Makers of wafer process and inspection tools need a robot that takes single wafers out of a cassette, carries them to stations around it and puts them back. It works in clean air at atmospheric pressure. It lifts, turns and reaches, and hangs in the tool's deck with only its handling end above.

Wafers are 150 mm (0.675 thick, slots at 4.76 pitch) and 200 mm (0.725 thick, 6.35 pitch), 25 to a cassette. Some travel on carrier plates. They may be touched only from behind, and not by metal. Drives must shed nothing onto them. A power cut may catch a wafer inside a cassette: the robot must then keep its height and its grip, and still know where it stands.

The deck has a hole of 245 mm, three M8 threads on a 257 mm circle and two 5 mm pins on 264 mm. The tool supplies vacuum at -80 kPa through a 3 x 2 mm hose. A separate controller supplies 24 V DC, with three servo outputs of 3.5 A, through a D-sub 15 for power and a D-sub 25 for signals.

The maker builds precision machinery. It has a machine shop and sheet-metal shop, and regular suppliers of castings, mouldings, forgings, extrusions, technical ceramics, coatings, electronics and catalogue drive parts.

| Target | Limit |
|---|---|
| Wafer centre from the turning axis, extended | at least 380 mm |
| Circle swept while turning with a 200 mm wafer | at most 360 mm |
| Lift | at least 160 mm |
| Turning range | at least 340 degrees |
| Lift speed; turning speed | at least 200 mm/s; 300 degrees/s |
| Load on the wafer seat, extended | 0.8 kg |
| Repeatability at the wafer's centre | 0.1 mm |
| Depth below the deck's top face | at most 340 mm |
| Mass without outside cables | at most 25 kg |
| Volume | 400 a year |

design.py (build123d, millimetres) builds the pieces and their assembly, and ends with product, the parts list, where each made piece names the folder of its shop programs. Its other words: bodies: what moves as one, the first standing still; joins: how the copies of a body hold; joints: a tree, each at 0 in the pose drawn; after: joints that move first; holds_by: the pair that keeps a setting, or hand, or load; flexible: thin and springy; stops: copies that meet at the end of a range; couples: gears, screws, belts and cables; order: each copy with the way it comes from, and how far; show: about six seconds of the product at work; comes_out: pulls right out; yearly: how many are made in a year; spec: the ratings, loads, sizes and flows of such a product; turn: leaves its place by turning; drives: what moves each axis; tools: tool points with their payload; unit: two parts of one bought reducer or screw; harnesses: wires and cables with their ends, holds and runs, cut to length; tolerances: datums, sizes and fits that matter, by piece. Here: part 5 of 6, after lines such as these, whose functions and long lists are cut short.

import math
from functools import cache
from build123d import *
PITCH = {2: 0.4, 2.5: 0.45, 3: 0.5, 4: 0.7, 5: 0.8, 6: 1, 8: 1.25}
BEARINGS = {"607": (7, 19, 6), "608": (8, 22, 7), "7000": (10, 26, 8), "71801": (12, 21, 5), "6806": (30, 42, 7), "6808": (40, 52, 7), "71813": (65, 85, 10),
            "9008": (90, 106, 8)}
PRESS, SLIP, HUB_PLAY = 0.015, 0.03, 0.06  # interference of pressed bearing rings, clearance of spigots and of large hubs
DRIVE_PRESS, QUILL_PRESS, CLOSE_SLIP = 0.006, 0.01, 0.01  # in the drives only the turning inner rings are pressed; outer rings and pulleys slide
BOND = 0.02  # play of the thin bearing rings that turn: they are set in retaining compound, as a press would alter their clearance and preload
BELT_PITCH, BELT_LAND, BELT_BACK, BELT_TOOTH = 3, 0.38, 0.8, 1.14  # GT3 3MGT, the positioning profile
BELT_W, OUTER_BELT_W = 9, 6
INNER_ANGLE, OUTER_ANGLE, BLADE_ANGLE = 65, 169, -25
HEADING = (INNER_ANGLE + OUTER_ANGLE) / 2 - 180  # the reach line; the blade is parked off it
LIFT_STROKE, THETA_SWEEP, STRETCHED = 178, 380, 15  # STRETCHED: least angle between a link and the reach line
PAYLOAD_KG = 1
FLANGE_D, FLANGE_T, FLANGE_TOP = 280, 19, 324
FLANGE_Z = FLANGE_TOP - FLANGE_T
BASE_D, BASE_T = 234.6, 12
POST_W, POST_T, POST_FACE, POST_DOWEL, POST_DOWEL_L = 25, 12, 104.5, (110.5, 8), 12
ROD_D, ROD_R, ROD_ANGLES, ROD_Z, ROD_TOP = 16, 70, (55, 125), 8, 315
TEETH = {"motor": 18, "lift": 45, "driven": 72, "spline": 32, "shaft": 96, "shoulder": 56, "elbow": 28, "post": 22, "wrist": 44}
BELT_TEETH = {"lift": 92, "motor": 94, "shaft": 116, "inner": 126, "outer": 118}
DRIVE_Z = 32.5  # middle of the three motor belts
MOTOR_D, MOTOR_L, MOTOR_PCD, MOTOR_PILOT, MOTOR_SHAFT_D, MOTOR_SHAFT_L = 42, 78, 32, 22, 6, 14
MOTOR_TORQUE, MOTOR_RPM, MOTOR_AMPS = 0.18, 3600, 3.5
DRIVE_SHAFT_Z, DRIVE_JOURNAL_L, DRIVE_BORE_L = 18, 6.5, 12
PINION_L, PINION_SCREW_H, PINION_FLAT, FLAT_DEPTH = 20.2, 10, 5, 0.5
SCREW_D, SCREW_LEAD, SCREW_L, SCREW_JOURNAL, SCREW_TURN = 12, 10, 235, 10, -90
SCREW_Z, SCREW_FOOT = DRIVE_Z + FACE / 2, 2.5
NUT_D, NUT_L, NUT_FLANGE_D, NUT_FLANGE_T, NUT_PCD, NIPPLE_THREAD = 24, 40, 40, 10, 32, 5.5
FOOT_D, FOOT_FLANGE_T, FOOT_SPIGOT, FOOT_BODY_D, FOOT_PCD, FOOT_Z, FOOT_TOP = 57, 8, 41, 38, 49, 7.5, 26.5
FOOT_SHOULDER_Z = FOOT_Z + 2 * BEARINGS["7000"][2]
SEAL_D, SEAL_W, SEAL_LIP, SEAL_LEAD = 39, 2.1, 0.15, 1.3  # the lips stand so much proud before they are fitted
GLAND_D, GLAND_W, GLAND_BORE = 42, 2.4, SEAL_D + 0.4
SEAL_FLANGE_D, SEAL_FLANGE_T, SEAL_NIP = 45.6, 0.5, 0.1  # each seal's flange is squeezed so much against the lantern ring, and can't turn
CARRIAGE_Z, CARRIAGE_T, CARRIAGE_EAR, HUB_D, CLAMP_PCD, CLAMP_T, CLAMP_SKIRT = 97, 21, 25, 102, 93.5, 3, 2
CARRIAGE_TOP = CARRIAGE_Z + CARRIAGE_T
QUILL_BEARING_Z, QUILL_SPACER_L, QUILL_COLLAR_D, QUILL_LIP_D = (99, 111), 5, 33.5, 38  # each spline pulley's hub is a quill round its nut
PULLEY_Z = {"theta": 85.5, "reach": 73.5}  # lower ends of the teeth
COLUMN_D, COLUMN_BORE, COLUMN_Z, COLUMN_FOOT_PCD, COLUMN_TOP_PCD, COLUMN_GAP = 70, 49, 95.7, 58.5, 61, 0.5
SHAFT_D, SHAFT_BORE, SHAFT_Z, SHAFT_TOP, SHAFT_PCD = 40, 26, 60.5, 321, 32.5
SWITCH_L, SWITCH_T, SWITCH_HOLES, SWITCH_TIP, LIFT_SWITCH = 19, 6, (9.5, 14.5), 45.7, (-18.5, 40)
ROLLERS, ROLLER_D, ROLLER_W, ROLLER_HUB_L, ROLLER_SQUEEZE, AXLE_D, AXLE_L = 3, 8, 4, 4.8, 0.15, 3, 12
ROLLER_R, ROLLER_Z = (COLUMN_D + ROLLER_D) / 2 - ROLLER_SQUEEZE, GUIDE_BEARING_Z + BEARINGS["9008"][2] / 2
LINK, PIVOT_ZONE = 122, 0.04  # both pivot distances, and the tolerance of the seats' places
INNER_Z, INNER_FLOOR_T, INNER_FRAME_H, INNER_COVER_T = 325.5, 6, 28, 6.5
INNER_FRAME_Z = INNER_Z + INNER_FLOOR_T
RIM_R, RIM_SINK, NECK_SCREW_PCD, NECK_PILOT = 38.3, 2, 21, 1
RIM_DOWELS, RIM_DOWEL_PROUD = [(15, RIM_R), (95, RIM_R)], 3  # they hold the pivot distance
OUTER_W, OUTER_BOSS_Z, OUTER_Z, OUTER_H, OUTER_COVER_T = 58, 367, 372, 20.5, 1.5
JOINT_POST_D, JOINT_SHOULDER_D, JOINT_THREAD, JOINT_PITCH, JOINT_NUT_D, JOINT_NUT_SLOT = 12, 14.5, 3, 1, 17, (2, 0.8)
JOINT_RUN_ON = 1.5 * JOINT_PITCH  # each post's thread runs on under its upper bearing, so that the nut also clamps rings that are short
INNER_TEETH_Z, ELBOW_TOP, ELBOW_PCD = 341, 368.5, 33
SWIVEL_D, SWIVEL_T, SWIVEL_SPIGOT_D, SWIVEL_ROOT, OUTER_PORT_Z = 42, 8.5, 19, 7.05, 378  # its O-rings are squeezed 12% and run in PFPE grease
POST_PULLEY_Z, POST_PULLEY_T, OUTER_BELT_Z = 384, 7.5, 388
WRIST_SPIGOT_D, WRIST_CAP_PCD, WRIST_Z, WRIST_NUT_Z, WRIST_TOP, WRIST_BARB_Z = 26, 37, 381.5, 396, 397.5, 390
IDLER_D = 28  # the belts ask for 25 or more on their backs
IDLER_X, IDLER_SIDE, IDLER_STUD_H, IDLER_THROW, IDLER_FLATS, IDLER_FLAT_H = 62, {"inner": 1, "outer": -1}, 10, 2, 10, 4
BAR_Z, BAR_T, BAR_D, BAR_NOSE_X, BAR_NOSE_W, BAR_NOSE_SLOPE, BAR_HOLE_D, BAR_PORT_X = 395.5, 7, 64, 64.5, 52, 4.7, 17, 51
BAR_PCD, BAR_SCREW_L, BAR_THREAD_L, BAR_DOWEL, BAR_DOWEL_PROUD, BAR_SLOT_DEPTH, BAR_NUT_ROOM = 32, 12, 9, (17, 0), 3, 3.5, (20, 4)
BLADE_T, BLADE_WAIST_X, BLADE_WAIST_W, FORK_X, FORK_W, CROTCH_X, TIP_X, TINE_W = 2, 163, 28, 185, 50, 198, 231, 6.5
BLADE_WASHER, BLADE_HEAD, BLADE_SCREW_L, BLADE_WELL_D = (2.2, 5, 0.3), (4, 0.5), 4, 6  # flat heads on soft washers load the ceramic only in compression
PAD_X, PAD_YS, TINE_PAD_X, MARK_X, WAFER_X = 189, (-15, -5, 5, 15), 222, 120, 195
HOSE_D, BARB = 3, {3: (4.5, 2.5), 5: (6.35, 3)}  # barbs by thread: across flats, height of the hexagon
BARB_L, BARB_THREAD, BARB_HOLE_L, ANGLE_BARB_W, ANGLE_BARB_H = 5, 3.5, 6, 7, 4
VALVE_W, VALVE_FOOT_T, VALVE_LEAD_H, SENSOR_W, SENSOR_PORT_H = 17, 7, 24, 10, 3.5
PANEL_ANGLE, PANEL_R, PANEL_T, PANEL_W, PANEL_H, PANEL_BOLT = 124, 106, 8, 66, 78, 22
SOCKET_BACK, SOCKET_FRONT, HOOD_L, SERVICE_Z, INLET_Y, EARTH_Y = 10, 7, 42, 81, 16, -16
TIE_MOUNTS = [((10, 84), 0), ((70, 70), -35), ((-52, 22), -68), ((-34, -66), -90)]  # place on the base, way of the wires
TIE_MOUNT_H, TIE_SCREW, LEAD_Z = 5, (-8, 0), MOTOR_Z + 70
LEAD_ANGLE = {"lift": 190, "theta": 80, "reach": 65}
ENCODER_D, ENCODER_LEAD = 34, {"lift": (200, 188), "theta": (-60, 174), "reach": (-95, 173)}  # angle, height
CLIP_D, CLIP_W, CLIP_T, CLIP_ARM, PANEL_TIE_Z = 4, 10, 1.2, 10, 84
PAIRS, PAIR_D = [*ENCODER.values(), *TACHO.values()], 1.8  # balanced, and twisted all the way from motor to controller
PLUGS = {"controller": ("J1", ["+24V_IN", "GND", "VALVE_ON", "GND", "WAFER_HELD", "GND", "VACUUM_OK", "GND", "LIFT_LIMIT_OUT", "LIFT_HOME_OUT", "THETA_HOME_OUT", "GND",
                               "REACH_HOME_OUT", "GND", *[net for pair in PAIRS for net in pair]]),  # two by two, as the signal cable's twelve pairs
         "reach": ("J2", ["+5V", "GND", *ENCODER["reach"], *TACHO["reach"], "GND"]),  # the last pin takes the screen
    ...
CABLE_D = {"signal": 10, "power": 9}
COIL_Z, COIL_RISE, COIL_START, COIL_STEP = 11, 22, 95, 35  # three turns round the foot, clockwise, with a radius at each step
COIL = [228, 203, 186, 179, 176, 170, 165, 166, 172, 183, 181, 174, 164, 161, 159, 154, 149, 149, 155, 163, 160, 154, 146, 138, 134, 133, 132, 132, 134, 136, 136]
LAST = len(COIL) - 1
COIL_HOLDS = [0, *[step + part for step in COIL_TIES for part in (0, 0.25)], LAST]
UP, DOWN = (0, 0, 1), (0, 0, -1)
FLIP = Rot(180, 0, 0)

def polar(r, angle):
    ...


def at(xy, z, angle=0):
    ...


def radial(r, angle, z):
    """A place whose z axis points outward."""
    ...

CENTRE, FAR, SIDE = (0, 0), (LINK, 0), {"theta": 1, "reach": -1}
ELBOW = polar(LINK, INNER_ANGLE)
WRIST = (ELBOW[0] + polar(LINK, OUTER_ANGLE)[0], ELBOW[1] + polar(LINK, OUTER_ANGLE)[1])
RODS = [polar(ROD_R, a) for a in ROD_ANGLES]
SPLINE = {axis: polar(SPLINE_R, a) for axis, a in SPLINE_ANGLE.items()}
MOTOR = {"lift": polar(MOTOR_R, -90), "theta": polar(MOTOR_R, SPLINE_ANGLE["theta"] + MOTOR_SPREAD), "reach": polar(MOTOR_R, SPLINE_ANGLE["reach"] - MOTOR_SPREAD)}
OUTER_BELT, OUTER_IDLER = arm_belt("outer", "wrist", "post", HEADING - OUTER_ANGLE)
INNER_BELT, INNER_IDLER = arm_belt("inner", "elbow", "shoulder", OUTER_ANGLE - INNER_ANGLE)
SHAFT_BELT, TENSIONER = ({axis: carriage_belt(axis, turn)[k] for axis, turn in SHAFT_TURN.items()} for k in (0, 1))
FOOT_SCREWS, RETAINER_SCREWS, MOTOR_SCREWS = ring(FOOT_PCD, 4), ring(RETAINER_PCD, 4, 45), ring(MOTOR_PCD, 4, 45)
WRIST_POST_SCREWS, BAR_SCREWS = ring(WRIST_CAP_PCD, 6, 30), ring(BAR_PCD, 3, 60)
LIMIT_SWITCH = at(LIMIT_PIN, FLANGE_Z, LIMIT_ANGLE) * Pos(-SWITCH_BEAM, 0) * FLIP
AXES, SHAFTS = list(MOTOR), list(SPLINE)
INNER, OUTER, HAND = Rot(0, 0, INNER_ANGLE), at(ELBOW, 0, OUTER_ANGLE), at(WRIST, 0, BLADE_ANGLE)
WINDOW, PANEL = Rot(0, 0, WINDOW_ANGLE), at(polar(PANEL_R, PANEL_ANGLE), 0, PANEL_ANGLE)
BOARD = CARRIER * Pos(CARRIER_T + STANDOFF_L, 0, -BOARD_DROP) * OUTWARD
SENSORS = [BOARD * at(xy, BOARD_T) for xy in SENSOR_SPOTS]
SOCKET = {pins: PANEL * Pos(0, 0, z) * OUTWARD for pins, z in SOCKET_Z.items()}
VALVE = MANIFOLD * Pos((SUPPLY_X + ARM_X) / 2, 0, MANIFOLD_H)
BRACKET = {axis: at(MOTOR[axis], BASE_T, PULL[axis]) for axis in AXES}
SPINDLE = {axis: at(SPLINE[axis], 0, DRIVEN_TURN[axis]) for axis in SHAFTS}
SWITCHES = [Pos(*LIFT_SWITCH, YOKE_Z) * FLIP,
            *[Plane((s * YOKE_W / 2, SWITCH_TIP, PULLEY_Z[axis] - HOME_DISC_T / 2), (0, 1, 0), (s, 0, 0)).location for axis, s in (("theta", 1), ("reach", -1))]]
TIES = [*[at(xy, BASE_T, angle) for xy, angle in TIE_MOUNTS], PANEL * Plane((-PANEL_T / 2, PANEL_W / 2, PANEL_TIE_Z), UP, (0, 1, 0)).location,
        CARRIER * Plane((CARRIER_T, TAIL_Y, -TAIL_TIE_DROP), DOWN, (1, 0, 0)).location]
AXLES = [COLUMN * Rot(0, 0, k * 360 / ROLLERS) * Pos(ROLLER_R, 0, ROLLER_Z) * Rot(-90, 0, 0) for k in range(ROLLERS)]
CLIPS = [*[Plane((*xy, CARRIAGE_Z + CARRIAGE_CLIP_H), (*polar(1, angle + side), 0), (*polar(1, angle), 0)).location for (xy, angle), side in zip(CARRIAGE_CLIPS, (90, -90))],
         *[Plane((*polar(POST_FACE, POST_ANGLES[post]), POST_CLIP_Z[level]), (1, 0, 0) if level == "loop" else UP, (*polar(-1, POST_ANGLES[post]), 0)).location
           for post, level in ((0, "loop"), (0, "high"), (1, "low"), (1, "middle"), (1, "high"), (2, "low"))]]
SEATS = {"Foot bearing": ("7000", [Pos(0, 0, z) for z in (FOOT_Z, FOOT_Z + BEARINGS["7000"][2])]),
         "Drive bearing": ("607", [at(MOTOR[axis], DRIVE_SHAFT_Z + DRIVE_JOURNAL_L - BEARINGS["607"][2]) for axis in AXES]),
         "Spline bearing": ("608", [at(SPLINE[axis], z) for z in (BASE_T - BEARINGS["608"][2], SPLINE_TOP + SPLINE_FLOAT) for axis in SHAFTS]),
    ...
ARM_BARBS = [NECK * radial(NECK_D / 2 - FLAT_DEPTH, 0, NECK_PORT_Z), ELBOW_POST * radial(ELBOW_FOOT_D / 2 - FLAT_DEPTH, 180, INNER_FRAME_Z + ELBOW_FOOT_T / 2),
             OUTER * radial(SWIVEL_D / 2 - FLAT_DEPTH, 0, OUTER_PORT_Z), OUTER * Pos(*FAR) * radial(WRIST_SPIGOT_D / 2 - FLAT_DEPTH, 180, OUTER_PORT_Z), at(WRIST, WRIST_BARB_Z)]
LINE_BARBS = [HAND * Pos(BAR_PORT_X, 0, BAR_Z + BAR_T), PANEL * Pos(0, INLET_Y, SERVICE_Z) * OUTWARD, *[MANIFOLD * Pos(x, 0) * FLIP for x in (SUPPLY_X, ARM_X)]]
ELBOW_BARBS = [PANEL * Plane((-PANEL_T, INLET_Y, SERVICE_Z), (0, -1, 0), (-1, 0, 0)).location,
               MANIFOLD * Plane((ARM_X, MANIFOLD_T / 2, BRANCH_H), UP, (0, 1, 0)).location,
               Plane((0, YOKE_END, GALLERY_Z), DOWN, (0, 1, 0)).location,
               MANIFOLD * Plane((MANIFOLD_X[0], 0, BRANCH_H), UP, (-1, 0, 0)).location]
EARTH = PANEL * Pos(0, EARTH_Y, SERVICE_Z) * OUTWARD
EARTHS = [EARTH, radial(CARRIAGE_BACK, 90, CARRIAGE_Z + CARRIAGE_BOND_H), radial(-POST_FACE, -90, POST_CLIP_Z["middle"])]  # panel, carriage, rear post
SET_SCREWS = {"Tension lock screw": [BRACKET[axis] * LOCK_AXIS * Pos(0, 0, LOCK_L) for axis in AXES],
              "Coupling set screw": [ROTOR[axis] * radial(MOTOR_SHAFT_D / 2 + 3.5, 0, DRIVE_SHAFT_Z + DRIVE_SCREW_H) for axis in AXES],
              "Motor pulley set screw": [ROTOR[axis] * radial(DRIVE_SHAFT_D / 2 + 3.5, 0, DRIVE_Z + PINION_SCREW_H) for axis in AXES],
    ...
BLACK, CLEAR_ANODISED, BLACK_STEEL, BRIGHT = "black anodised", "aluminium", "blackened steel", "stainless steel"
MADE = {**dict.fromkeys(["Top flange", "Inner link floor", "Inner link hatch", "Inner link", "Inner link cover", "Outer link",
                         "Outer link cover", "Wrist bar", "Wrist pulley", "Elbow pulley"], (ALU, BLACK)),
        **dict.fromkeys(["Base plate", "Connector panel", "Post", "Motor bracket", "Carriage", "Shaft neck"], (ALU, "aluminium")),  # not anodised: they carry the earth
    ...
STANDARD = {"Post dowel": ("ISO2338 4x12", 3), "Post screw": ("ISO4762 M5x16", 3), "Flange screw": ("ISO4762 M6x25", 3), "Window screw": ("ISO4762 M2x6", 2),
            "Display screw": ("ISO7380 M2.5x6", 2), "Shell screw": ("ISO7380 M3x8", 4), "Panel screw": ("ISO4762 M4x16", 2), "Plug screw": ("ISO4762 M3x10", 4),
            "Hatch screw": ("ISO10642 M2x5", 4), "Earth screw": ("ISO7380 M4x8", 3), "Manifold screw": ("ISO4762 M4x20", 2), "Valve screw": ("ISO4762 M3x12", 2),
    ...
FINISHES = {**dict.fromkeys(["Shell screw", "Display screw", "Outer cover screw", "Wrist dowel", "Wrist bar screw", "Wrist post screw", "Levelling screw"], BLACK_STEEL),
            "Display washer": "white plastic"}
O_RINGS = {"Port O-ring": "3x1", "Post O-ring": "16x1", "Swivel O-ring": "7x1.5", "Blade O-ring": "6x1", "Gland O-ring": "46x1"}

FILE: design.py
BELTS = {"Lift motor belt": ("lift", BELT_W), "Theta motor belt": ("motor", BELT_W), "Reach motor belt": ("motor", BELT_W), "Theta belt": ("shaft", BELT_W),
         "Reach belt": ("shaft", BELT_W), "Inner belt": ("inner", BELT_W), "Outer belt": ("outer", OUTER_BELT_W)}

BEARING_NAMES = {"7000": "angular contact bearing 7000, 10 x 26 x 8, sealed, greased for life, paired back to back, 5 kN",
                 "607": "ball bearing 607, 7 x 19 x 6, shielded, clearance C3, 2.3 kN",
                 "6806": "thin section bearing 30 x 42 x 7, radial, sealed, clearance C3, 2.9 kN",
                 "6808": "thin section bearing 40 x 52 x 7, radial, sealed, conductive grease, 3.4 kN",
                 "71801": "angular contact bearing 71801, 12 x 21 x 5, sealed, conductive grease, paired back to back, 1.9 kN",
                 "71813": "angular contact bearing 71813, 65 x 85 x 10, sealed, conductive grease, paired back to back, 13 kN",
                 "9008": "thin section bearing 90 x 106 x 8, four-point, 8.6 kN"}
LIFT_RATIO = TEETH["lift"] / TEETH["motor"]
ARM_RATIO = TEETH["driven"] / TEETH["motor"] * TEETH["shaft"] / TEETH["spline"]
ARM_TORQUE = round(0.92 * MOTOR_TORQUE * ARM_RATIO, 3)  # two belts lose 8%; the vacuum seals are a load on reach of under 0.2 N m
LIFT_FORCE = round(0.85 * MOTOR_TORQUE * LIFT_RATIO * math.tau * 1000 / SCREW_LEAD)  # belt and screw lose 15%
SERVO = f"brushed DC servo motor {MOTOR_D} mm, 24 V 70 W, {MOTOR_TORQUE} N m, {MOTOR_RPM} rpm, with batteryless multi-turn absolute encoder, 17 bit, serial RS-485 with terminator, and "


def thread(male, d, z0, z1, xy=CENTRE, pitch=None):
    return {"male": male, "d": d, "pitch": pitch or PITCH[d], "from": [*xy, z0], "to": [*xy, z1]}


def unit(name, material, finish, grams=None, threads=None):
    return {"bought": name, "material": material, "finish": finish, **({"grams": grams} if grams else {}), **({"threads": threads} if threads else {})}


def some(name, *numbers):
    return [f"{name}-{n}" for n in numbers]


def every(*names):
    """All copies of standard parts, or the only copy of other pieces."""
    return [f"{name}-{n + 1}" for name in names for n in range(STANDARD[name][1] if name in STANDARD else 1)]


def races(name, *numbers):
    return some(name + " inner", *numbers) + some(name + " outer", *numbers)


def spot(place, x=0, y=0, z=0):
    return [round(v, 3) for v in (place * Pos(x, y, z)).position]


def way(place, x=0, y=0, z=1):
    return [round(v, 6) for v in (place * Pos(x, y, z)).position - place.position]


def put(copies, side=UP, travel=60):
    return {"put": copies if isinstance(copies, list) else [copies] if copies[0] == "@" else every(copies), "from": list(side), "travel": travel}


def first(name, number=1):
    return {"put": some(name, number)}


def group(name, *steps):
    return {"group": name, "steps": list(steps)}


def looped(copies):
    return {"put": copies, "in_place": "wound"}  # an endless belt is laid slack over its pulleys, and tensioned afterwards


def driven_in(name, *numbers, travel=25):
    return [put(some(name, n), way(SET_SCREWS[name][n - 1]), travel) for n in numbers]


def barbs_in(name, places, *numbers):
    return [put(some(name, n), way(places[n - 1]), 10) for n in numbers]


def screwed_on(name, places, *numbers):
    return [put(some(piece, n), way(places[n - 1]), 15) for n in numbers for piece in (name, name + " screw")]


def earthed(n):
    return [put(some(piece, n), way(EARTHS[n - 1]), 15) for piece in ("Earth washer", "Earth screw")]


def press_seats(bearing, *points, **more):
    return {"features": [{"at": list(point), "d": BEARINGS[bearing][1] - PRESS, "size": "JS6", **more} for point in points]}


def press_journal(bearing, z, press):
    return {"features": [{"at": [*CENTRE, z], "d": BEARINGS[bearing][0] + press, "size": "js6"}]}


def bonded(d, size, *heights):
    return {"features": [{"at": [*CENTRE, z], "d": d, "size": size} for z in heights]}


def placed(points, z):
    return [{"at": [*xy, z], "position": PIVOT_ZONE} for xy in points]


def hinge(name, on, moves, xy, z, **more):
    return {"name": name, "type": "hinge", "on": on, "moves": moves, "at": [*xy, z], "axis": list(UP), **more}


MOTOR_PARTS = {"lift": ["Lift motor case-1", "Lift motor shaft-1"], "theta": ["Arm motor case-1", "Arm motor shaft-1"], "reach": ["Arm motor case-2", "Arm motor shaft-2"]}
THREADS = {name: {"threads": [thread(True, JOINT_POST_D, z - JOINT_RUN_ON, z + JOINT_THREAD, pitch=JOINT_PITCH)]}
           for name, z in (("Elbow post", ELBOW_TOP - INNER_FRAME_Z), ("Wrist post", WRIST_NUT_Z - OUTER_Z))}
THREADS["Preload nut"] = {"threads": [thread(False, JOINT_POST_D, 0, JOINT_THREAD, pitch=JOINT_PITCH)]}
THREADS["Connector panel"] = {"threads": [{**thread(False, 5, 0, 0), "from": [0, INLET_Y, SERVICE_Z - BASE_T], "to": [-PANEL_T, INLET_Y, SERVICE_Z - BASE_T]}]}
MOTOR_THREADS = [thread(False, 3, 0, 6, xy) for xy in MOTOR_SCREWS]


def motor_steps(n, axis):
    return [group(axis + " motor", {"put": MOTOR_PARTS[axis]},
                  group(axis + " pinion", first("Drive shaft", n), put(some("Motor pulley", n), DOWN), *driven_in("Motor pulley set screw", n), put(races("Drive bearing", n), DOWN)),
                  put(f"@{axis} pinion", DOWN), *driven_in("Coupling set screw", n)),
            group(axis + " drive", first("Motor bracket", n), looped(every(axis.capitalize() + " motor belt")), put(f"@{axis} motor"),
                  *[{"put": some("Motor screw", 4 * n - 3 + k), "path": [[0, 0, -11], way(BRACKET[axis], math.copysign(30, xy[0]), 0, 0)]}
                    for k, xy in enumerate(MOTOR_SCREWS)]),
            put(f"@{axis} drive", UP, 320), put(some("Bracket bolt", 2 * n - 1, 2 * n), DOWN),
            *driven_in("Tension lock screw", n)]


def quill_steps(n, axis):
    """The bearings are pressed on by their inner rings, and the finished quill slides into the carriage."""
    return [group(axis + " quill", first(axis.capitalize() + " spline pulley"), put(some("Spline nut", n)), put(some("Key pin", 2 * n - 1, 2 * n), way(SPINDLE[axis], 1, 0, 0)),
                  put(races("Quill bearing", n)), put(some("Outer quill spacer", n) + some("Inner quill spacer", n)), put(races("Quill bearing", n + 2)),
                  put(some("Quill circlip", n))),
            put(f"@{axis} quill"), *driven_in("Quill lock screw", n)]


def belt_steps(n, name):
    return [looped(every(name + " belt")), put(name + " eccentric"), put(some("Carriage idler hub", n) + some("Carriage idler wheel", n), DOWN),
            put(some("Carriage idler screw", n), DOWN), *driven_in("Eccentric lock screw", n)]


WAFER_CENTRE = spot(HAND, WAFER_X, 0, BAR_Z + BLADE_T)
FOLDED = INNER_ANGLE - HEADING  # the inner link's angle from the reach line
REACH_RANGE = [STRETCHED - FOLDED, 180 - STRETCHED - FOLDED]
BAR_LIFT = BAR_DOWEL_PROUD + 0.5
UNSCREWED = {f"bar screw {n + 1}": 360 * (WRIST_TOP + BAR_SCREW_L - BAR_Z - BAR_T + 0.5) / PITCH[3] for n in range(len(BAR_SCREWS))}

# ---------------------------------------------------------------- hoses and cables
BARBS = {"Arm barb": [place * Pos(0, 0, BARB[3][1]) for place in ARM_BARBS],  # each hose is pushed home to its barb's shoulder
         "Line barb": [place * Pos(0, 0, BARB[5][1]) for place in LINE_BARBS],
         "Angle barb": [place * Pos(ANGLE_BARB_W / 2, 0, ANGLE_BARB_H) * Rot(0, 90, 0) for place in ELBOW_BARBS],
         "Vacuum sensor": [place * Pos(-SENSOR_W / 2, 0, SENSOR_PORT_H) * Rot(0, -90, 0) for place in SENSORS]}
WRIST_LOOP = [(-1, 420), (2, 435), (10, 445), (22, 448), (34, 446), (44, 438), (50, 426)]  # along the blade, height
EARTH_LEAD = [(-68, 106, 81), (-52, 150, 84), (5, 195, 68), (65, 224, 38), (120, 222, 8), (156, 200, 1), (176, 178, 1), (189, 156, 1), (201, 130, 1), (220, 102, 1)]
EARTH_END = (241, 77, 1)
CUPS, CUP_PITCH = {pins: place * Pos(0, 0, -SOCKET_BACK) * FLIP * Rot(0, 0, -90) for pins, place in SOCKET.items()}, 2.74
COLOURS, SWITCH_COLOURS = ["red", "black", "white", "green", "yellow", "blue", "violet", "grey"], ["brown", "black", "blue"]


def fitting(copy):
    name, number = copy.split("-")
    place = BARBS[name][int(number) - 1]
    return {"on": copy, "by": "fitting", "at": spot(place), "out": way(place)}


def hose(name, start, end, length, points, after, colour="blue", closed=None):
    return {"name": name, "after": after, "ends": {"a": fitting(start), "b": {**fitting(end), "after": closed or after}}, "runs": [["a", length + 2 * BARB_L, *points, "b"]],
            "cables": [{"kind": f"PU hose 3x2 {colour}", "d": HOSE_D, "from": "a", "to": "b"}]}


def cable_plug(name, pins):
    return {"on": f"{name} socket-1", "drawn": f"{name} plug-1", "by": f"D-sub {pins}", "at": spot(SOCKET[pins], z=SOCKET_FRONT + HOOD_L), "out": way(SOCKET[pins])}


def on_coil(step, z=None):
    before, after = (COIL[min(max(n, 0), LAST)] for n in (math.floor(step), math.ceil(step)))
    x, y = polar(before + (after - before) * (step % 1), COIL_START - step * COIL_STEP)
    return [round(x, 1), round(y, 1), z or COIL_Z + COIL_RISE * max(1 - step, 0)]


def coil_way(step, sense=1):
    return [round(sense * v, 3) for v in (Vector(on_coil(step + 0.5, COIL_Z)) - Vector(on_coil(step - 0.5, COIL_Z))).normalized()]


def coil_run(n):
    points = [on_coil(quarter / 4) for quarter in range(round(4 * COIL_HOLDS[n]), round(4 * COIL_HOLDS[n + 1]) + 1)]
    return {"via": [f"y{n}", round(sum(map(math.dist, points, points[1:])), 1), *points[2:-1:2], f"y{n + 1}"], **({"cover": "white ties"} if n % 2 else {})}


def wire_end(copy, by, place, pitch):
    """Wires leave the place along its z axis, side by side along its y axis."""
    return {"on": copy, "by": by, "at": spot(place), "out": way(place), "row": way(place, 0, 1, 0), "pitch": pitch}


def earth_ring(n, lean=0):
    """A ring terminal under an earth screw; its wire leaves downward, or leans from there."""
    place = EARTHS[n - 1]
    return {"on": f"Earth screw-{n}", "by": "ring M4", "at": spot(place), "out": way(place, *polar(1, lean), 0), "row": way(place)}


def holds(*route):
    """The tie mounts t1, t2, ... and the cable clips c1, c2, ... that a route names."""
    return {**{f"t{n}": {"tie": f"Tie mount-{n}", "at": spot(place, z=TIE_MOUNT_H + (2 if n <= len(TIE_MOUNTS) else 3)), "along": way(place, 1, 0, 0)}
               for n, place in enumerate(TIES, 1) if f"t{n}" in route},
            **{f"c{n}": {"by": f"Cable clip-{n}", "at": spot(place, CLIP_ARM, 0, CLIP_D / 2 + CLIP_T), "along": way(place, 0, 1, 0)}
               for n, place in enumerate(CLIPS, 1) if f"c{n}" in route}}


def to_board(name, plug, ends, runs, after="Carrier screw-2", plugged=None, **conductors):
    """A harness that ends in a plug on the interface board."""
    stations = [station for run in runs for station in (run["via"] if isinstance(run, dict) else run)]
    return {"name": name, "after": after, "ends": {**ends, "board": {"board": "Interface board-1", "ref": PLUGS[plug][0], "keyed": "marker sleeve", "after": plugged or after}},
            "holds": holds(*stations), "runs": runs, **conductors}


def cores(plug, colours, amps):
    return [[net, str(pin), str(pin), colour, amps] for pin, (net, colour) in enumerate(zip(PLUGS[plug][1], colours), 1)]


def twisted_pair(nets):
    pins = [str(PLUGS["controller"][1].index(net) + 1) for net in nets]
    return {"kind": "1x2x0.08 twisted pair", "d": PAIR_D, "from": "socket", "to": "board",
            "cores": [[net, pin, pin, colour, 0.04] for net, pin, colour in zip(nets, pins, ("blue", "white"))]}


def encoder_cable(axis, *route):
    gland, count = at(MOTOR[axis], 0) * radial(ENCODER_D / 2, *ENCODER_LEAD[axis]), len(PLUGS[axis][1])
    return to_board(f"{axis.capitalize()} encoder cable", axis, {"motor": wire_end(MOTOR_PARTS[axis][0], "lead", gland, 0.5)}, [["motor", *route, "board"]],
                    cables=[{"kind": f"{count // 2}x2x0.08 screened twisted pair cable", "d": CLIP_D, "from": "motor", "to": "board", "cores": cores(axis, COLOURS, 0.07)}])


def motor_leads(axis, cups, route, *more):
    """A motor's own leads, tied down on the base and soldered to the power socket."""
    gland, socket = at(MOTOR[axis], 0) * radial(MOTOR_D / 2, LEAD_ANGLE[axis], LEAD_Z), CUPS[15] * Pos(0, cups)
    wires = [(axis.upper() + "+", "AWG20 red", MOTOR_AMPS), (axis.upper() + "-", "AWG20 black", MOTOR_AMPS), *more]
    return {"name": f"{axis.capitalize()} motor leads", "after": "Panel screw-2",
            "ends": {"socket": wire_end("Power socket-1", "solder", socket, CUP_PITCH), "motor": wire_end(MOTOR_PARTS[axis][0], "lead", gland, 2)},
            "holds": holds(*route), "runs": [["socket", *route, "motor"]],
            "wires": [[net, f"socket.{pin}", f"motor.{pin}", size, amps] for pin, (net, size, amps) in enumerate(wires, 1)]}


HARNESSES = [
    hose("Supply hose", "Angle barb-1", "Line barb-3", 130, [[-40, 86, 100], [-33, 96, 150]], "Panel screw-2", closed="Manifold screw-2"),
    hose("Lift hose", "Line barb-4", "Angle barb-3", 222, [[-21, 98, 100], [-19, 96, 50], [-10, 83, 30]], "Manifold screw-2"),
    hose("Blade sensor hose", "Angle barb-2", "Vacuum sensor-1", 125, [[-26, 108, 250], [-40, 100, 264], [-66, 80, 260]], "Carrier screw-2"),
    hose("Supply sensor hose", "Angle barb-4", "Vacuum sensor-2", 72, [[-60, 85, 239]], "Carrier screw-2"),
    hose("Inner link hose", "Arm barb-1", "Arm barb-2", 75.5, [spot(INNER, IDLER_X, -10, 346)], "Inner belt-1"),
    hose("Outer link hose", "Arm barb-3", "Arm barb-4", 76, [spot(OUTER, IDLER_X, 5, OUTER_PORT_Z)], "Arm barb-3"),
    # The wrist hose is pushed on with the wrist in the middle of its travel, so that it twists by 75 degrees either way.
    hose("Wrist hose", "Arm barb-5", "Line barb-1", 113, [spot(HAND, x, 0, z) for x, z in WRIST_LOOP], "Wrist bar screw-3", "pink"),
    motor_leads("theta", -8, [100, [-38, 82, 52], [-32, 84, 26], "t1", 65, "t2", 145, [92, 56, 40], [94, 55, 115]]),
    motor_leads("lift", 0, [88, [-62, 64, 52], [-64, 48, 26], "t3", 93, [-37, -22, 17], "t4", 145, [-36, -94, 40], [-36, -96, 115]],
                ("BRAKE+", "AWG24 orange", 0.3), ("BRAKE-", "AWG24 brown", 0.3)),
    motor_leads("reach", 8, [100, [-68, 61, 66], [-80, 54, 88], [-82, 51, 118]]),
    to_board("Signal wires", "controller", {"socket": wire_end("Signal socket-1", "solder", CUPS[25], CUP_PITCH / 2)},
             [{"via": ["socket", 85, spot(PANEL, -19, 8, 42), spot(PANEL, -17, 30, 42), spot(PANEL, -7, 41, 58), "t5"], "dressed": True},
              {"via": ["t5", 105, "t6", 60, spot(BOARD, -18, -42, 19), "board"], "cover": "ties"}], "Tie mount screw-5", "Carrier screw-2",
             wires=[[net, f"socket.{pin}", f"board.{pin}", "AWG28 " + {"+24V_IN": "red", "GND": "black"}.get(net, "white"), 0.15]
                    for pin, net in enumerate(PLUGS["controller"][1], 1) if not any(net in pair for pair in PAIRS)],
             cables=[twisted_pair(pair) for pair in PAIRS]),
    encoder_cable("reach", 128, [-94, -53, 197]),
    encoder_cable("lift", 67, [-42, -96, 202], "c5", 78),
    encoder_cable("theta", 108, [103, -25, 187], [93, -51, 207], "c8", 148, [0, -100, 237], "c6", 72),
    to_board("Display cable", "display", {"display": {"board": "Display board-1", "ref": "J1"}}, [["display", 66, [-36, -90, 283], "c7", 72, "board"]], "Display screw-2",
             cables=[{"kind": "4x0.14 cable", "d": CLIP_D, "from": "display", "to": "board", "cores": cores("display", COLOURS, 0.14)}]),
    to_board("Valve leads", "valve", {"valve": wire_end("Vacuum valve-1", "lead", VALVE * radial(VALVE_W / 2, 180, VALVE_LEAD_H), 2.5)},
             [{"via": ["valve", 72, [-64, 82, 248], "board"], "cover": "twisted"}],
             wires=[[net, f"valve.{pin}", f"board.{pin}", "AWG26 " + COLOURS[pin - 1], 0.04] for pin, net in enumerate(PLUGS["valve"][1], 1)]),
    to_board("Limit switch leads", "limit", {"switch": wire_end("Limit switch-1", "lead", LIMIT_SWITCH * radial(SWITCH_L, 0, SWITCH_T / 2), 1.2)},
             [{"via": ["switch", 135, [-40, 96, 298], [-72, 78, 293], [-98, 46, 282], "board"], "cover": "sleeve"}],
             wires=[[net, f"switch.{pin}", f"board.{pin}", "AWG28 " + SWITCH_COLOURS[pin - 1], 0.02] for pin, net in enumerate(PLUGS["limit"][1], 1)]),
    # The home switches ride on the carriage; their leads hang in a loop between its clip and the rear post, together with its earth wire.
    to_board("Home switch leads", "home",
             {**{axis: wire_end(f"Home switch-{n}", "lead", place * radial(SWITCH_L, 0, SWITCH_T / 2), 1.2) for n, (axis, place) in enumerate(zip(AXES, SWITCHES), 1)},
              "carriage": earth_ring(2), "post": earth_ring(3, 30)},
             [["lift", 88, [15, 47, 50], [18, 68, 56], [14, 83, 78], "c1"], ["theta", 30, "c1"], ["reach", 50, [-6, 79, 77], "c1"], ["carriage", 39, [6, 86, 86], "c1"],
              {"via": ["c1", 75, [22, 86, 116], [46, 85, 118], [61, 77, 116], "c2", 230, [64, 71, 70], [38, 86, 50], [12, 100, 70], "c3", 116, [14, 100, 215], [18, 100, 268],
                       "c4", 104, [-50, 92, 279], "board"], "cover": "braid"}, ["c3", 64, [10, 103, 215], "post"]],
             wires=[*[[net, f"{AXES[k // 3]}.{k % 3 + 1}", f"board.{k + 1}", "AWG28 flex " + SWITCH_COLOURS[k % 3], 0.02] for k, net in enumerate(PLUGS["home"][1])],
                    ["PE", "carriage.1", "post.1", "AWG26 flex green"]]),
    {"name": "Controller cables",
     "ends": {"signal": cable_plug("Signal", 25), "power": {**cable_plug("Power", 15), "amps": 5},
              "signal end": {"by": "open", "at": on_coil(LAST + 1, 5.5), "out": coil_way(LAST + 1, -1)},
              "power end": {"by": "open", "at": on_coil(LAST + 1, 16), "out": coil_way(LAST + 1, -1)}},
     "holds": {f"y{n}": {"at": on_coil(step), "along": coil_way(step)} for n, step in enumerate(COIL_HOLDS)},
     "runs": [["signal", 152, [-94, 180, 40], "y0"], ["power", 155, [-94, 180, 54], "y0"], *map(coil_run, range(len(COIL_HOLDS) - 1)),
              *[[f"y{len(COIL_HOLDS) - 1}", 84, name + " end"] for name in CABLE_D]],
     "cables": [{"kind": "12x2x0.25 screened twisted pair cable grey", "d": CABLE_D["signal"], "from": "signal", "to": "signal end", "amps": 0.5},
                {"kind": "15x0.5 screened cable grey", "d": CABLE_D["power"], "from": "power", "to": "power end", "amps": MOTOR_AMPS}]},
    {"name": "Earth lead",
     "ends": {"stud": earth_ring(1), "free": {"by": "open", "at": list(EARTH_END), "out": [*polar(1, 128), 0]}},
     "runs": [["stud", 492, *map(list, EARTH_LEAD), "free"]],
     "wires": [["PE", "stud.1", "free.1", "AWG20 green"]]},
]

product = {
    "name": "Atmospheric wafer handling robot",
    "yearly": 400,
    "pieces": {
        **{name: {"folder": name.lower().replace(" ", "_"), "material": material, "finish": finish, **THREADS.get(name, {})} for name, (material, finish) in MADE.items()},
        **{name: {"bought": size, "finish": FINISHES.get(name, BRIGHT)} for name, (size, _) in STANDARD.items()},
        **{name: {"bought": "ORING " + size, "material": "rubber FKM"} for name, size in O_RINGS.items()},
        **{name: {**unit(f"timing belt GT3 3MGT, 3 mm pitch, {width} wide, endless, {BELT_TEETH[belt] * BELT_PITCH} long, glass cords", "rubber CR", "black rubber"), "flexible": True}
           for name, (belt, width) in BELTS.items()},
        **{f"{name} {race}": unit(BEARING_NAMES.get(size, "BEARING " + size), "bearing steel", "ground steel") for name, (size, _) in SEATS.items() for race in ("inner", "outer")},
        "Lift motor case": unit(SERVO + "spring brake 0.4 N m", "steel", "black paint", 750, MOTOR_THREADS),
        "Lift motor shaft": unit(SERVO + "spring brake 0.4 N m", "steel", "bright steel", 18),
        "Arm motor case": unit(SERVO + "tachometer", "steel", "black paint", 700, MOTOR_THREADS),
        "Arm motor shaft": unit(SERVO + "tachometer", "steel", "bright steel", 18),
        "Motor pulley": unit("timing pulley GT3 3MGT, 18 teeth, 9 mm belt, bore 8", "aluminium 6061", "aluminium", 8,
                             [{"male": False, "d": 4, "pitch": PITCH[4], "from": [4, 0, PINION_SCREW_H], "to": [7.5, 0, PINION_SCREW_H]}]),
        "Ball screw": unit("ball screw and nut 12 x 10, thread 235 long, preloaded, 3.9 kN", "bearing steel", "bright steel", 215,
                           [thread(True, SCREW_JOURNAL, SCREW_FOOT - SCREW_Z, FOOT_Z + 1 - SCREW_Z, pitch=1), thread(False, 5, SCREW_L, SCREW_L - 10)]),
        "End washer": unit("large washer ISO7093 M5, 15 x 1", "stainless steel", BRIGHT),
        "Post pulley washer": unit("large washer ISO7093 M3, 9 x 0.8", "stainless steel", BRIGHT),
        "Earth washer": unit("serrated lock washer M4, DIN 6798 A, 4.3 x 8 x 0.5", "stainless steel", BRIGHT),
        "Shell washer": unit("serrated lock washer M3, DIN 6798 A, 3.2 x 6 x 0.4", "spring steel", BLACK_STEEL),
        "Shaft seal": {**unit(f"spring-energised rotary lip seal {SEAL_D} x {GLAND_D} x {SEAL_W}, flange {SEAL_FLANGE_D}, carbon-filled PTFE, light spring", "PTFE", "black plastic", 1),
                       "flexible": True},
        **dict.fromkeys(["Bush lock washer", "Ball nut lock washer"], unit("spring lock washer M4, DIN 127 B, 4.1 x 7.6 x 0.9", "stainless steel", BRIGHT)),
        "Elbow stop pin": unit("hardened dowel pin 3 m6 x 8, steel, ISO 8734", "hardened steel, 60 HRC", "ground steel", 0.44),
        "Ball nut": unit("ball screw and nut 12 x 10, thread 235 long, preloaded, 3.9 kN", "bearing steel", "grey steel", 137,
                         [{**thread(False, 6, 0, 0), "from": [NUT_FLANGE_D / 2, 0, -NUT_FLANGE_T / 2], "to": [NUT_D / 2, 0, -NUT_FLANGE_T / 2]}]),
        "Grease nipple": unit("grease nipple DIN 71412 A M6", "stainless steel", BRIGHT, 3, [thread(True, 6, 0, -NIPPLE_THREAD)]),
        **{name: unit("ball spline 10, shaft 315 long with turned ends, nut 21 x 33 with keyway, 3.9 N m", "bearing steel", "ground steel", grams)
           for name, grams in (("Spline shaft", 180), ("Spline nut", 55))},
        "Guide rod": unit("hardened linear shaft 16 h6 x 307, one end tapped M6", "bearing steel", "ground steel", 480, [thread(False, 6, 0, 16)]),
        "Ball bush": unit("linear ball bush 16 x 28 x 70, long, flanged, greased, a wiper at each end, 1230 N", "bearing steel", "ground steel", 190),
        "Buffer": unit("buffer washer 15.5 x 26 x 3, 90 Shore A", "rubber PU", "black rubber"),
        **{f"{link} idler {part}": unit(f"smooth flanged idler pulley {IDLER_D} on ball bearings, bore 5, for a {width} mm belt", material, material)
           for link, width in (("Inner", BELT_W), ("Outer", OUTER_BELT_W)) for part, material in (("wheel", "aluminium"), ("hub", "steel"))},
        **{f"Carriage idler {part}": unit(f"smooth idler pulley {IDLER_D} on ball bearings, bore 4, for a {BELT_W} mm belt", material, material)
           for part, material in (("wheel", "aluminium"), ("hub", "steel"))},
        **{f"Guide roller {part}": unit(f"guide roller {AXLE_D} x {ROLLER_D} x {ROLLER_W}, polyurethane tyre on a ball bearing", material, finish)
           for part, material, finish in (("wheel", "rubber PU", "black rubber"), ("hub", "bearing steel", "ground steel"))},
        "Limit switch": unit("slotted optical switch, gap 3, 5 to 24 V, NPN, with leads", "PBT", "black plastic", 3),
        "Home switch": unit("slotted optical switch, gap 3, 5 to 24 V, NPN, with leads", "PBT", "black plastic", 3),
        "Vacuum valve": unit("solenoid valve 3/2 for vacuum, open at rest, flange mounted, 24 V 1 W, with vent filter and leads", "PBT", "black plastic", 28),
        "Vacuum sensor": unit("board-mounted vacuum sensor, 0 to -100 kPa, 5 V", "PPS", "black plastic", 1),
        "LED bar": unit("LED bar display, 10 segments, green", "epoxy", "#3f9c80 plastic", 1),
        "Line barb": unit("hose barb fitting M5, hose 3 x 2, straight, with seal", "brass", "nickel", 1.5, [thread(True, 5, 0, -BARB_THREAD)]),
        "Arm barb": unit("hose barb fitting M3, hose 3 x 2, straight, with seal", "brass", "brass", 0.6, [thread(True, 3, 0, -BARB_THREAD)]),
        "Angle barb": unit("hose barb fitting M5, hose 3 x 2, adjustable elbow, with seal", "brass", "brass", 3, [thread(True, 5, 0, -BARB_THREAD)]),
        "Signal socket": unit("D-sub 25 panel connector", "steel", "nickel", 12),
        "Power socket": unit("D-sub 15 panel connector", "steel", "nickel", 9),
        "Signal plug": unit("D-sub 25 cable plug with hood", "ABS", "grey plastic", 32),
        "Power plug": unit("D-sub 15 cable plug with hood", "ABS", "grey plastic", 24),
        "Blade screw": unit(f"ultra-low head socket screw M2x{BLADE_SCREW_L}, head 4 x 0.5, with locking patch", "stainless steel", BRIGHT, 0.15, [thread(True, 2, 0, -BLADE_SCREW_L)]),
        "Blade washer": unit("PEEK washer M2, 2.2 x 5 x 0.3", "PEEK", "#c9b99a plastic"),
        "Circlip": {**unit("external circlip DIN 471 8 x 0.8", "spring steel", BLACK_STEEL), "flexible": True},
        "Quill circlip": {**unit("external circlip DIN 471 30 x 1.5", "spring steel", BLACK_STEEL), "flexible": True},
        "Tie mount": unit("cable tie mount for M3, 17 x 9", "nylon PA66", "white plastic"),
        "Cable clip": {**unit("nylon P-clip 4 mm, 10 wide, M4, black", "PA6", "black plastic", 0.55), "flexible": True},
        "Jack post": unit("D-sub jack post M3 x 6", "brass", "nickel", 1, [thread(True, 3, 0, -6), thread(False, 3, 1, 6)]),
        "Warning label": unit("self-adhesive warning label 80 x 160", "PET", "white plastic", 2),
    },
    "bodies": {
        "frame": [],
        "carriage": every("Carriage", "Nut yoke", "Yoke bolt", "Yoke dowel", "Ball nut", "Ball nut bolt", "Bush screw", "Switch screw", "Outer spacer", "Flag pin",
                          "Grease nipple", "Bearing clamp", "Bearing clamp screw", "Theta belt", "Reach belt", "Theta eccentric", "Reach eccentric", "Eccentric lock screw",
                          "Carriage idler screw", "Lantern ring", "Gland O-ring", "Gland ring", "Gland screw")
        + some("Ball bush", 1, 2) + some("Bush lock washer", *range(1, 9)) + some("Home switch", 1, 2, 3) + some("Theta bearing outer", 1, 2) + some("Angle barb", 3)
        + some("Quill bearing outer", 1, 2, 3, 4) + some("Outer quill spacer", 1, 2) + some("Carriage idler hub", 1, 2) + some("Cable clip", 1, 2) + some("Cable clip screw", 1, 2)
        + some("Ball nut lock washer", 1, 2, 3, 4) + some("Shaft seal", 1, 2) + some("Quill lock screw", 1, 2) + some("Earth washer", 2) + some("Earth screw", 2),
        "column": every("Column", "Theta pulley", "Theta pulley screw", "Inner spacer", "Shoulder pulley", "Shoulder pulley screw")
        + some("Theta bearing inner", 1, 2) + some("Reach bearing outer", 1, 2),
        "inner link": every("Reach shaft", "Reach pulley", "Shaft neck", "Neck screw", "Inner link floor", "Inner link", "Inner link cover", "Floor screw", "Inner cover screw",
                            "Link screw", "Inner belt", "Idler stud", "Inner tension screw", "Inner idler hub", "Elbow post", "Elbow post screw", "Post O-ring", "Preload nut",
                            "Elbow spacer", "Post pulley", "Post pulley washer", "Post pulley screw", "Link dowel", "Neck dowel", "Elbow stop pin", "Inner link hatch", "Hatch screw")
        + some("Reach bearing inner", 1, 2) + some("Stud screw", 1) + some("Swivel O-ring", 1, 2) + some("Port O-ring", 3) + some("Pulley set screw", 6, 7)
        + some("Arm barb", 1, 2) + some("Arm bearing inner", 1, 2),
        "outer link": every("Outer link", "Outer link cover", "Outer cover screw", "Elbow pulley", "Elbow swivel", "Elbow screw", "Outer belt", "Outer tension screw",
                            "Outer idler hub", "Wrist post", "Wrist post screw", "Wrist spacer")
        + some("Idler stud", 2) + some("Stud screw", 2) + some("Preload nut", 2) + some("Arm barb", 3, 4, 5) + some("Arm bearing outer", 1, 2)
        + some("Arm bearing inner", 3, 4),
        "wrist": every("Wrist pulley") + some("Arm bearing outer", 3, 4),
        "blade": every("Wrist bar", "Blade", "Canal strip", "Blade O-ring", "Wrist dowel", "Line barb") + some("Blade washer", *range(1, 7)) + some("Blade screw", *range(1, 7)),
        **{name: some("Wrist bar screw", n) for n, name in enumerate(UNSCREWED, 1)},
        "lift screw": every("Ball screw", "Lift pulley", "Foot lock nut", "End washer", "End washer screw") + some("Pulley set screw", 1) + some("Foot bearing inner", 1, 2),
        **{f"{axis} rotor": MOTOR_PARTS[axis][1:] + [f"{name}-{n}" for name in ("Drive shaft", "Coupling set screw", "Motor pulley", "Motor pulley set screw")]
           + some("Drive bearing inner", n) for n, axis in enumerate(AXES, 1)},
        **{f"{axis} spline": some("Spline shaft", n) + some("Driven pulley", n) + some("Pulley set screw", 2 * n, 2 * n + 1) + some("Spline bearing inner", n, n + 2)
           + some("Circlip", n) for n, axis in enumerate(SHAFTS, 1)},
        **{f"{axis} spline nut": some("Spline nut", n) + every(f"{axis.capitalize()} spline pulley") + some("Key pin", 2 * n - 1, 2 * n)
           + some("Quill bearing inner", n, n + 2) + some("Inner quill spacer", n) + some("Quill circlip", n) for n, axis in enumerate(SHAFTS, 1)},
        **{f"{axis} idler": some("Carriage idler wheel", n) for n, axis in enumerate(SHAFTS, 1)},
        "roller ring": every("Roller ring", "Roller keeper", "Keeper screw", "Roller axle", "Guide bearing inner") + some("Guide roller hub", 1, 2, 3),
        **{f"guide roller {n}": some("Guide roller wheel", n) for n in (1, 2, 3)},
        "inner idler": every("Inner idler wheel"),
        "outer idler": every("Outer idler wheel"),
    },
    "joins": [
        # The flag pin and the roller axles are tight only by their m6 oversize, and the standoffs are clinched
        *[[f"Post dowel-{n}", f"Post-{n}", "press"] for n in (1, 2, 3)],
        *[[copy, "Carriage-1", "press"] for copy in every("Yoke dowel", "Flag pin")],
        *[[copy, f"{axis.capitalize()} spline pulley-1", "press"] for n, axis in enumerate(SHAFTS, 1)
          for copy in some("Key pin", 2 * n - 1, 2 * n) + some("Quill bearing inner", n, n + 2)],
        *[[f"Guide roller hub-{n}", f"Roller axle-{n}", "press"] for n in (1, 2, 3)],
        *[[copy, "Inner link-1", "press"] for copy in every("Link dowel")],
        *[[copy, "Board carrier-1", "press"] for copy in every("Standoff")],
        *[[f"Drive bearing inner-{n}", f"Drive shaft-{n}", "press"] for n in (1, 2, 3)],
        ["Reach bearing outer-1", "Column-1", "glue"], ["Reach bearing inner-2", "Reach shaft-1", "glue"], ["Neck dowel-1", "Shaft neck-1", "press"],
        *[join for n in (1, 2) for join in ([f"Spline bearing outer-{n}", f"Spline foot-{n}", "press"], [f"Spline bearing outer-{n + 2}", "Top flange-1", "press"],
                                            [f"Arm bearing outer-{n}", "Elbow pulley-1", "glue"], [f"Arm bearing outer-{n + 2}", "Wrist pulley-1", "glue"],
                                            [f"Bearing plug-{n}", "Top flange-1", "press"], [f"LED bar-{n}", "Display board-1", "solder"],
                                            [f"Buffer-{n}", f"Guide rod-{n}", "press"], [f"Buffer-{n + 2}", f"Guide rod-{n}", "press"],
                                            [f"Vacuum sensor-{n}", "Interface board-1", "solder"])],
        ["Inner idler hub-1", "Idler stud-1", "press"], ["Outer idler hub-1", "Idler stud-2", "press"], ["Wrist dowel-1", "Wrist bar-1", "press"],
        ["Elbow stop pin-1", "Inner link cover-1", "press"], ["Canal strip-1", "Blade-1", "glue"], ["Warning label-1", "Shell-1", "glue"],
    ],

    "joints": [
        {"name": "lift", "type": "slide", "on": "frame", "moves": "carriage", "at": [*RODS[0], CARRIAGE_Z], "axis": list(UP), "range": [0, LIFT_STROKE]},
        hinge("theta", "carriage", "column", CENTRE, CARRIAGE_TOP, range=[-THETA_SWEEP / 2, THETA_SWEEP / 2]),  # the controller's limits: nothing winds up
        hinge("reach", "column", "inner link", CENTRE, SHAFT_TOP, range=REACH_RANGE),
        hinge("elbow", "inner link", "outer link", ELBOW, ELBOW_TOP, range=[-2 * a for a in REACH_RANGE[::-1]]),
        hinge("wrist", "outer link", "wrist", WRIST, WRIST_NUT_Z, range=REACH_RANGE),
        # The blade changes its setting only with its three screws out and its dowel lifted clear.
        {**hinge("blade setting", "wrist", "blade", WRIST, WRIST_TOP), "type": "turn-slide", "range": {"slide": [0, BAR_LIFT], "turn": [HEADING - BLADE_ANGLE, 0]},
         "after": {**UNSCREWED, "blade setting.slide": BAR_LIFT}, "comes_out": True, "holds_by": ["Wrist dowel-1", "Wrist pulley-1"]},
        *[{**hinge(name, "blade", name, spot(HAND, *xy)[:2], WRIST_TOP), "type": "screw", "pitch": PITCH[3], "range": [0, turn], "comes_out": True}
          for (name, turn), xy in zip(UNSCREWED.items(), BAR_SCREWS)],
        hinge("lift screw", "frame", "lift screw", CENTRE, FOOT_SHOULDER_Z),
        *[hinge(f"{axis} rotor", "frame", f"{axis} rotor", MOTOR[axis], DRIVE_Z) for axis in AXES],
        *[hinge(f"{axis} spline", "frame", f"{axis} spline", SPLINE[axis], BASE_T) for axis in SHAFTS],
        *[hinge(f"{axis} spline nut", "carriage", f"{axis} spline nut", SPLINE[axis], CARRIAGE_TOP) for axis in SHAFTS],
        *[hinge(f"{axis} idler", "carriage", f"{axis} idler", TENSIONER[axis], PULLEY_Z[axis]) for axis in SHAFTS],
        hinge("roller ring", "frame", "roller ring", CENTRE, ROLLER_Z),
        *[hinge(f"guide roller {n}", "roller ring", f"guide roller {n}", spot(place)[:2], ROLLER_Z, axis=way(place)) for n, place in enumerate(AXLES, 1)],
        hinge("inner idler", "inner link", "inner idler", spot(INNER, *INNER_IDLER)[:2], INNER_TEETH_Z),
        hinge("outer idler", "outer link", "outer idler", spot(OUTER, *OUTER_IDLER)[:2], OUTER_BELT_Z),
    ],
    "stops": [{"joint": "lift", "at": 0, "between": ["Ball bush-1", "Buffer-1"]}, {"joint": "lift", "at": LIFT_STROKE, "between": ["Ball bush-1", "Buffer-3"]},
              {"joint": "blade setting.slide", "at": 0, "between": ["Wrist bar-1", "Wrist pulley-1"]}],
    "couples": [
        # Each link carries its belt round a pulley that stands still, so the next joint turns the other way.
        {"follows": "elbow", "drive": "reach", "ratio": -TEETH["shoulder"] / TEETH["elbow"], "between": ["Elbow pulley-1", "Shoulder pulley-1"], "belt": "Inner belt-1"},
        {"follows": "wrist", "drive": "elbow", "ratio": -TEETH["post"] / TEETH["wrist"], "between": ["Wrist pulley-1", "Post pulley-1"], "belt": "Outer belt-1"},
        # These two idlers run on the belts' backs, which turns them round once more.
        {"follows": "inner idler", "drive": "reach", "between": ["Inner idler wheel-1", "Shoulder pulley-1"], "belt": "Inner belt-1"},
        {"follows": "outer idler", "drive": "elbow", "between": ["Outer idler wheel-1", "Post pulley-1"], "belt": "Outer belt-1"},
        # The tyres are pressed on the column: they roll as it rises, and take their ring round as it turns.
        {"follows": "roller ring", "drive": "theta", "ratio": 1, "between": ["Guide roller wheel-1", "Column-1"], "friction": True},
        *[{"follows": f"guide roller {n}", "drive": "lift", "between": [f"Guide roller wheel-{n}", "Column-1"], "friction": True} for n in (1, 2, 3)],
        {"follows": "lift screw", "drive": "lift", "ratio": -360 / SCREW_LEAD, "between": ["Ball screw-1", "Ball nut-1"], "unit": True},
        {"follows": "lift rotor", "drive": "lift screw", "ratio": LIFT_RATIO, "between": ["Motor pulley-1", "Lift pulley-1"], "belt": "Lift motor belt-1"},
        # The reach pulley and its train turn by theta and reach together: to swing the arm, the controller runs both motors alike.
        *[couple for n, axis, name in ((1, "theta", "Theta"), (2, "reach", "Reach")) for couple in (
            {"follows": f"{axis} spline nut", "drive": axis, "ratio": TEETH["shaft"] / TEETH["spline"], "between": [f"{name} spline pulley-1", f"{name} pulley-1"],
             "belt": f"{name} belt-1"},
            {"follows": f"{axis} idler", "drive": f"{axis} spline nut", "between": [f"Carriage idler wheel-{n}", f"{name} spline pulley-1"], "belt": f"{name} belt-1",
             "crossed": True},  # it runs on the belt's back
            {"follows": f"{axis} spline", "drive": f"{axis} spline nut", "ratio": 1, "between": [f"Spline shaft-{n}", f"Spline nut-{n}"]},
            {"follows": f"{axis} rotor", "drive": f"{axis} spline", "ratio": TEETH["driven"] / TEETH["motor"], "between": [f"Motor pulley-{n + 1}", f"Driven pulley-{n}"],
             "belt": f"{name} motor belt-1"})],
    ],
    "drives": [
        {"joint": "lift", "by": MOTOR_PARTS["lift"], "rated": LIFT_FORCE, "peak": 2 * LIFT_FORCE, "speed": MOTOR_RPM / 60 / LIFT_RATIO * SCREW_LEAD, "brake": True},
        {"joint": "theta", "by": MOTOR_PARTS["theta"], "rated": ARM_TORQUE, "peak": 2 * ARM_TORQUE, "speed": 360},
        {"joint": "reach", "by": MOTOR_PARTS["reach"], "rated": ARM_TORQUE, "peak": 2 * ARM_TORQUE, "speed": 300, "with": "theta"},
    ],
    # The wrist runs straight only if both links are equally long.
    "tolerances": {
        "Inner link cover": {"datums": [[LINK / 2, 0, 0], [0, 0, NECK_PILOT / 2]], "features": [{"at": [*RIM_DOWELS[0], 1], "position": PIVOT_ZONE}]},
        "Inner link floor": {"datums": [[LINK / 2, 0, INNER_FLOOR_T], [*FAR, INNER_FLOOR_T - 1]], "features": [{"at": [*RIM_DOWELS[0], INNER_FLOOR_T - 1], "position": PIVOT_ZONE}]},
        "Outer link": {"datums": [[ELBOW_PCD / 2, 0, ELBOW_TOP - OUTER_Z], [0, 0, ELBOW_TOP - OUTER_Z - 1]], "features": [{"at": [*FAR, 1], "position": PIVOT_ZONE}]},
        # Screw, first rod and both splines run through base, carriage and flange.
        "Base plate": {"datums": [[0, ROD_R, BASE_T], [*CENTRE, BASE_T / 2]], "features": placed([*RODS, *SPLINE.values()], BASE_T - 2)},
        "Carriage": {"datums": [[0, ROD_R, CARRIAGE_T], [*CENTRE, CARRIAGE_T / 2]], "features": placed([RODS[0], *SPLINE.values()], CARRIAGE_T - 3)},
        "Top flange": {"datums": [[0, POST_FACE, 0], [*CENTRE, ROLLER_Z - FLANGE_Z]],
                       "features": placed(RODS[:1], 2) + press_seats("608", *[(*xy, FLANGE_T / 2) for xy in SPLINE.values()], position=PIVOT_ZONE)["features"]},
        # Pressed bearing rings stay tight at both ends of these bands.
        "Drive shaft": press_journal("607", DRIVE_JOURNAL_L / 2, DRIVE_PRESS),
        "Spline foot": press_seats("608", (*CENTRE, BASE_T - 2)),
        **{f"{axis.capitalize()} spline pulley": press_journal("6806", QUILL_BEARING_Z[1] - z, QUILL_PRESS) for axis, z in PULLEY_Z.items()},
        # Bonded ones are never tight.
        "Column": bonded(BEARINGS["6808"][1] + BOND, "JS6", 2),
        "Reach shaft": bonded(SHAFT_D - BOND, "js6", COLUMN_Z + 3 - SHAFT_Z, SHAFT_TOP - 3 - SHAFT_Z),
        "Elbow pulley": bonded(BEARINGS["71801"][1] + BOND, "JS6", 2, ELBOW_TOP - INNER_TEETH_Z - 2),
        "Wrist pulley": bonded(BEARINGS["71801"][1] + BOND, "JS6", 2, WRIST_NUT_Z - WRIST_Z - 2),
    },
    "tools": [{"on": "Blade-1", "at": WAFER_CENTRE, "payload_kg": PAYLOAD_KG}],
    "order": [
        first("Base plate"), group("foot", first("Foot housing"), put(races("Foot bearing", 2), DOWN), put(races("Foot bearing", 1), DOWN)),
        put("@foot"), put("Foot housing screw"), put("Lift pulley"), *screwed_on("Tie mount", TIES, 1, 2, 3, 4),
        *[step for n in (1, 2) for step in (group(f"spline foot {n}", first("Spline foot", n), put(races("Spline bearing", n))), put(f"@spline foot {n}", DOWN))],
        put("Spline foot screw", DOWN),
        *[step for n in (1, 2) for step in (group(f"spline {n}", first("Spline shaft", n), put(some("Driven pulley", n), DOWN), *driven_in("Pulley set screw", 2 * n, 2 * n + 1)),
                                            put(f"@spline {n}"), put(some("Circlip", n), DOWN))],
        *[step for n, axis in enumerate(AXES, 1) for step in motor_steps(n, axis)],
        group("panel", first("Connector panel"), put(every("Signal socket", "Power socket"), way(EARTH)), put(some("Jack post", 1, 2, 3, 4), way(EARTH)),
              *barbs_in("Line barb", LINE_BARBS, 2), *barbs_in("Angle barb", ELBOW_BARBS, 1), *screwed_on("Tie mount", TIES, 5)),
        put("@panel", way(EARTH)), put("Panel screw", DOWN),
        put("Lift vane"), put("Vane screw"), put(some("Guide rod", 1, 2)), put("Rod screw", DOWN), put(some("Stop sleeve", 1, 2), UP, 320), put(some("Buffer", 1, 2), UP, 320),
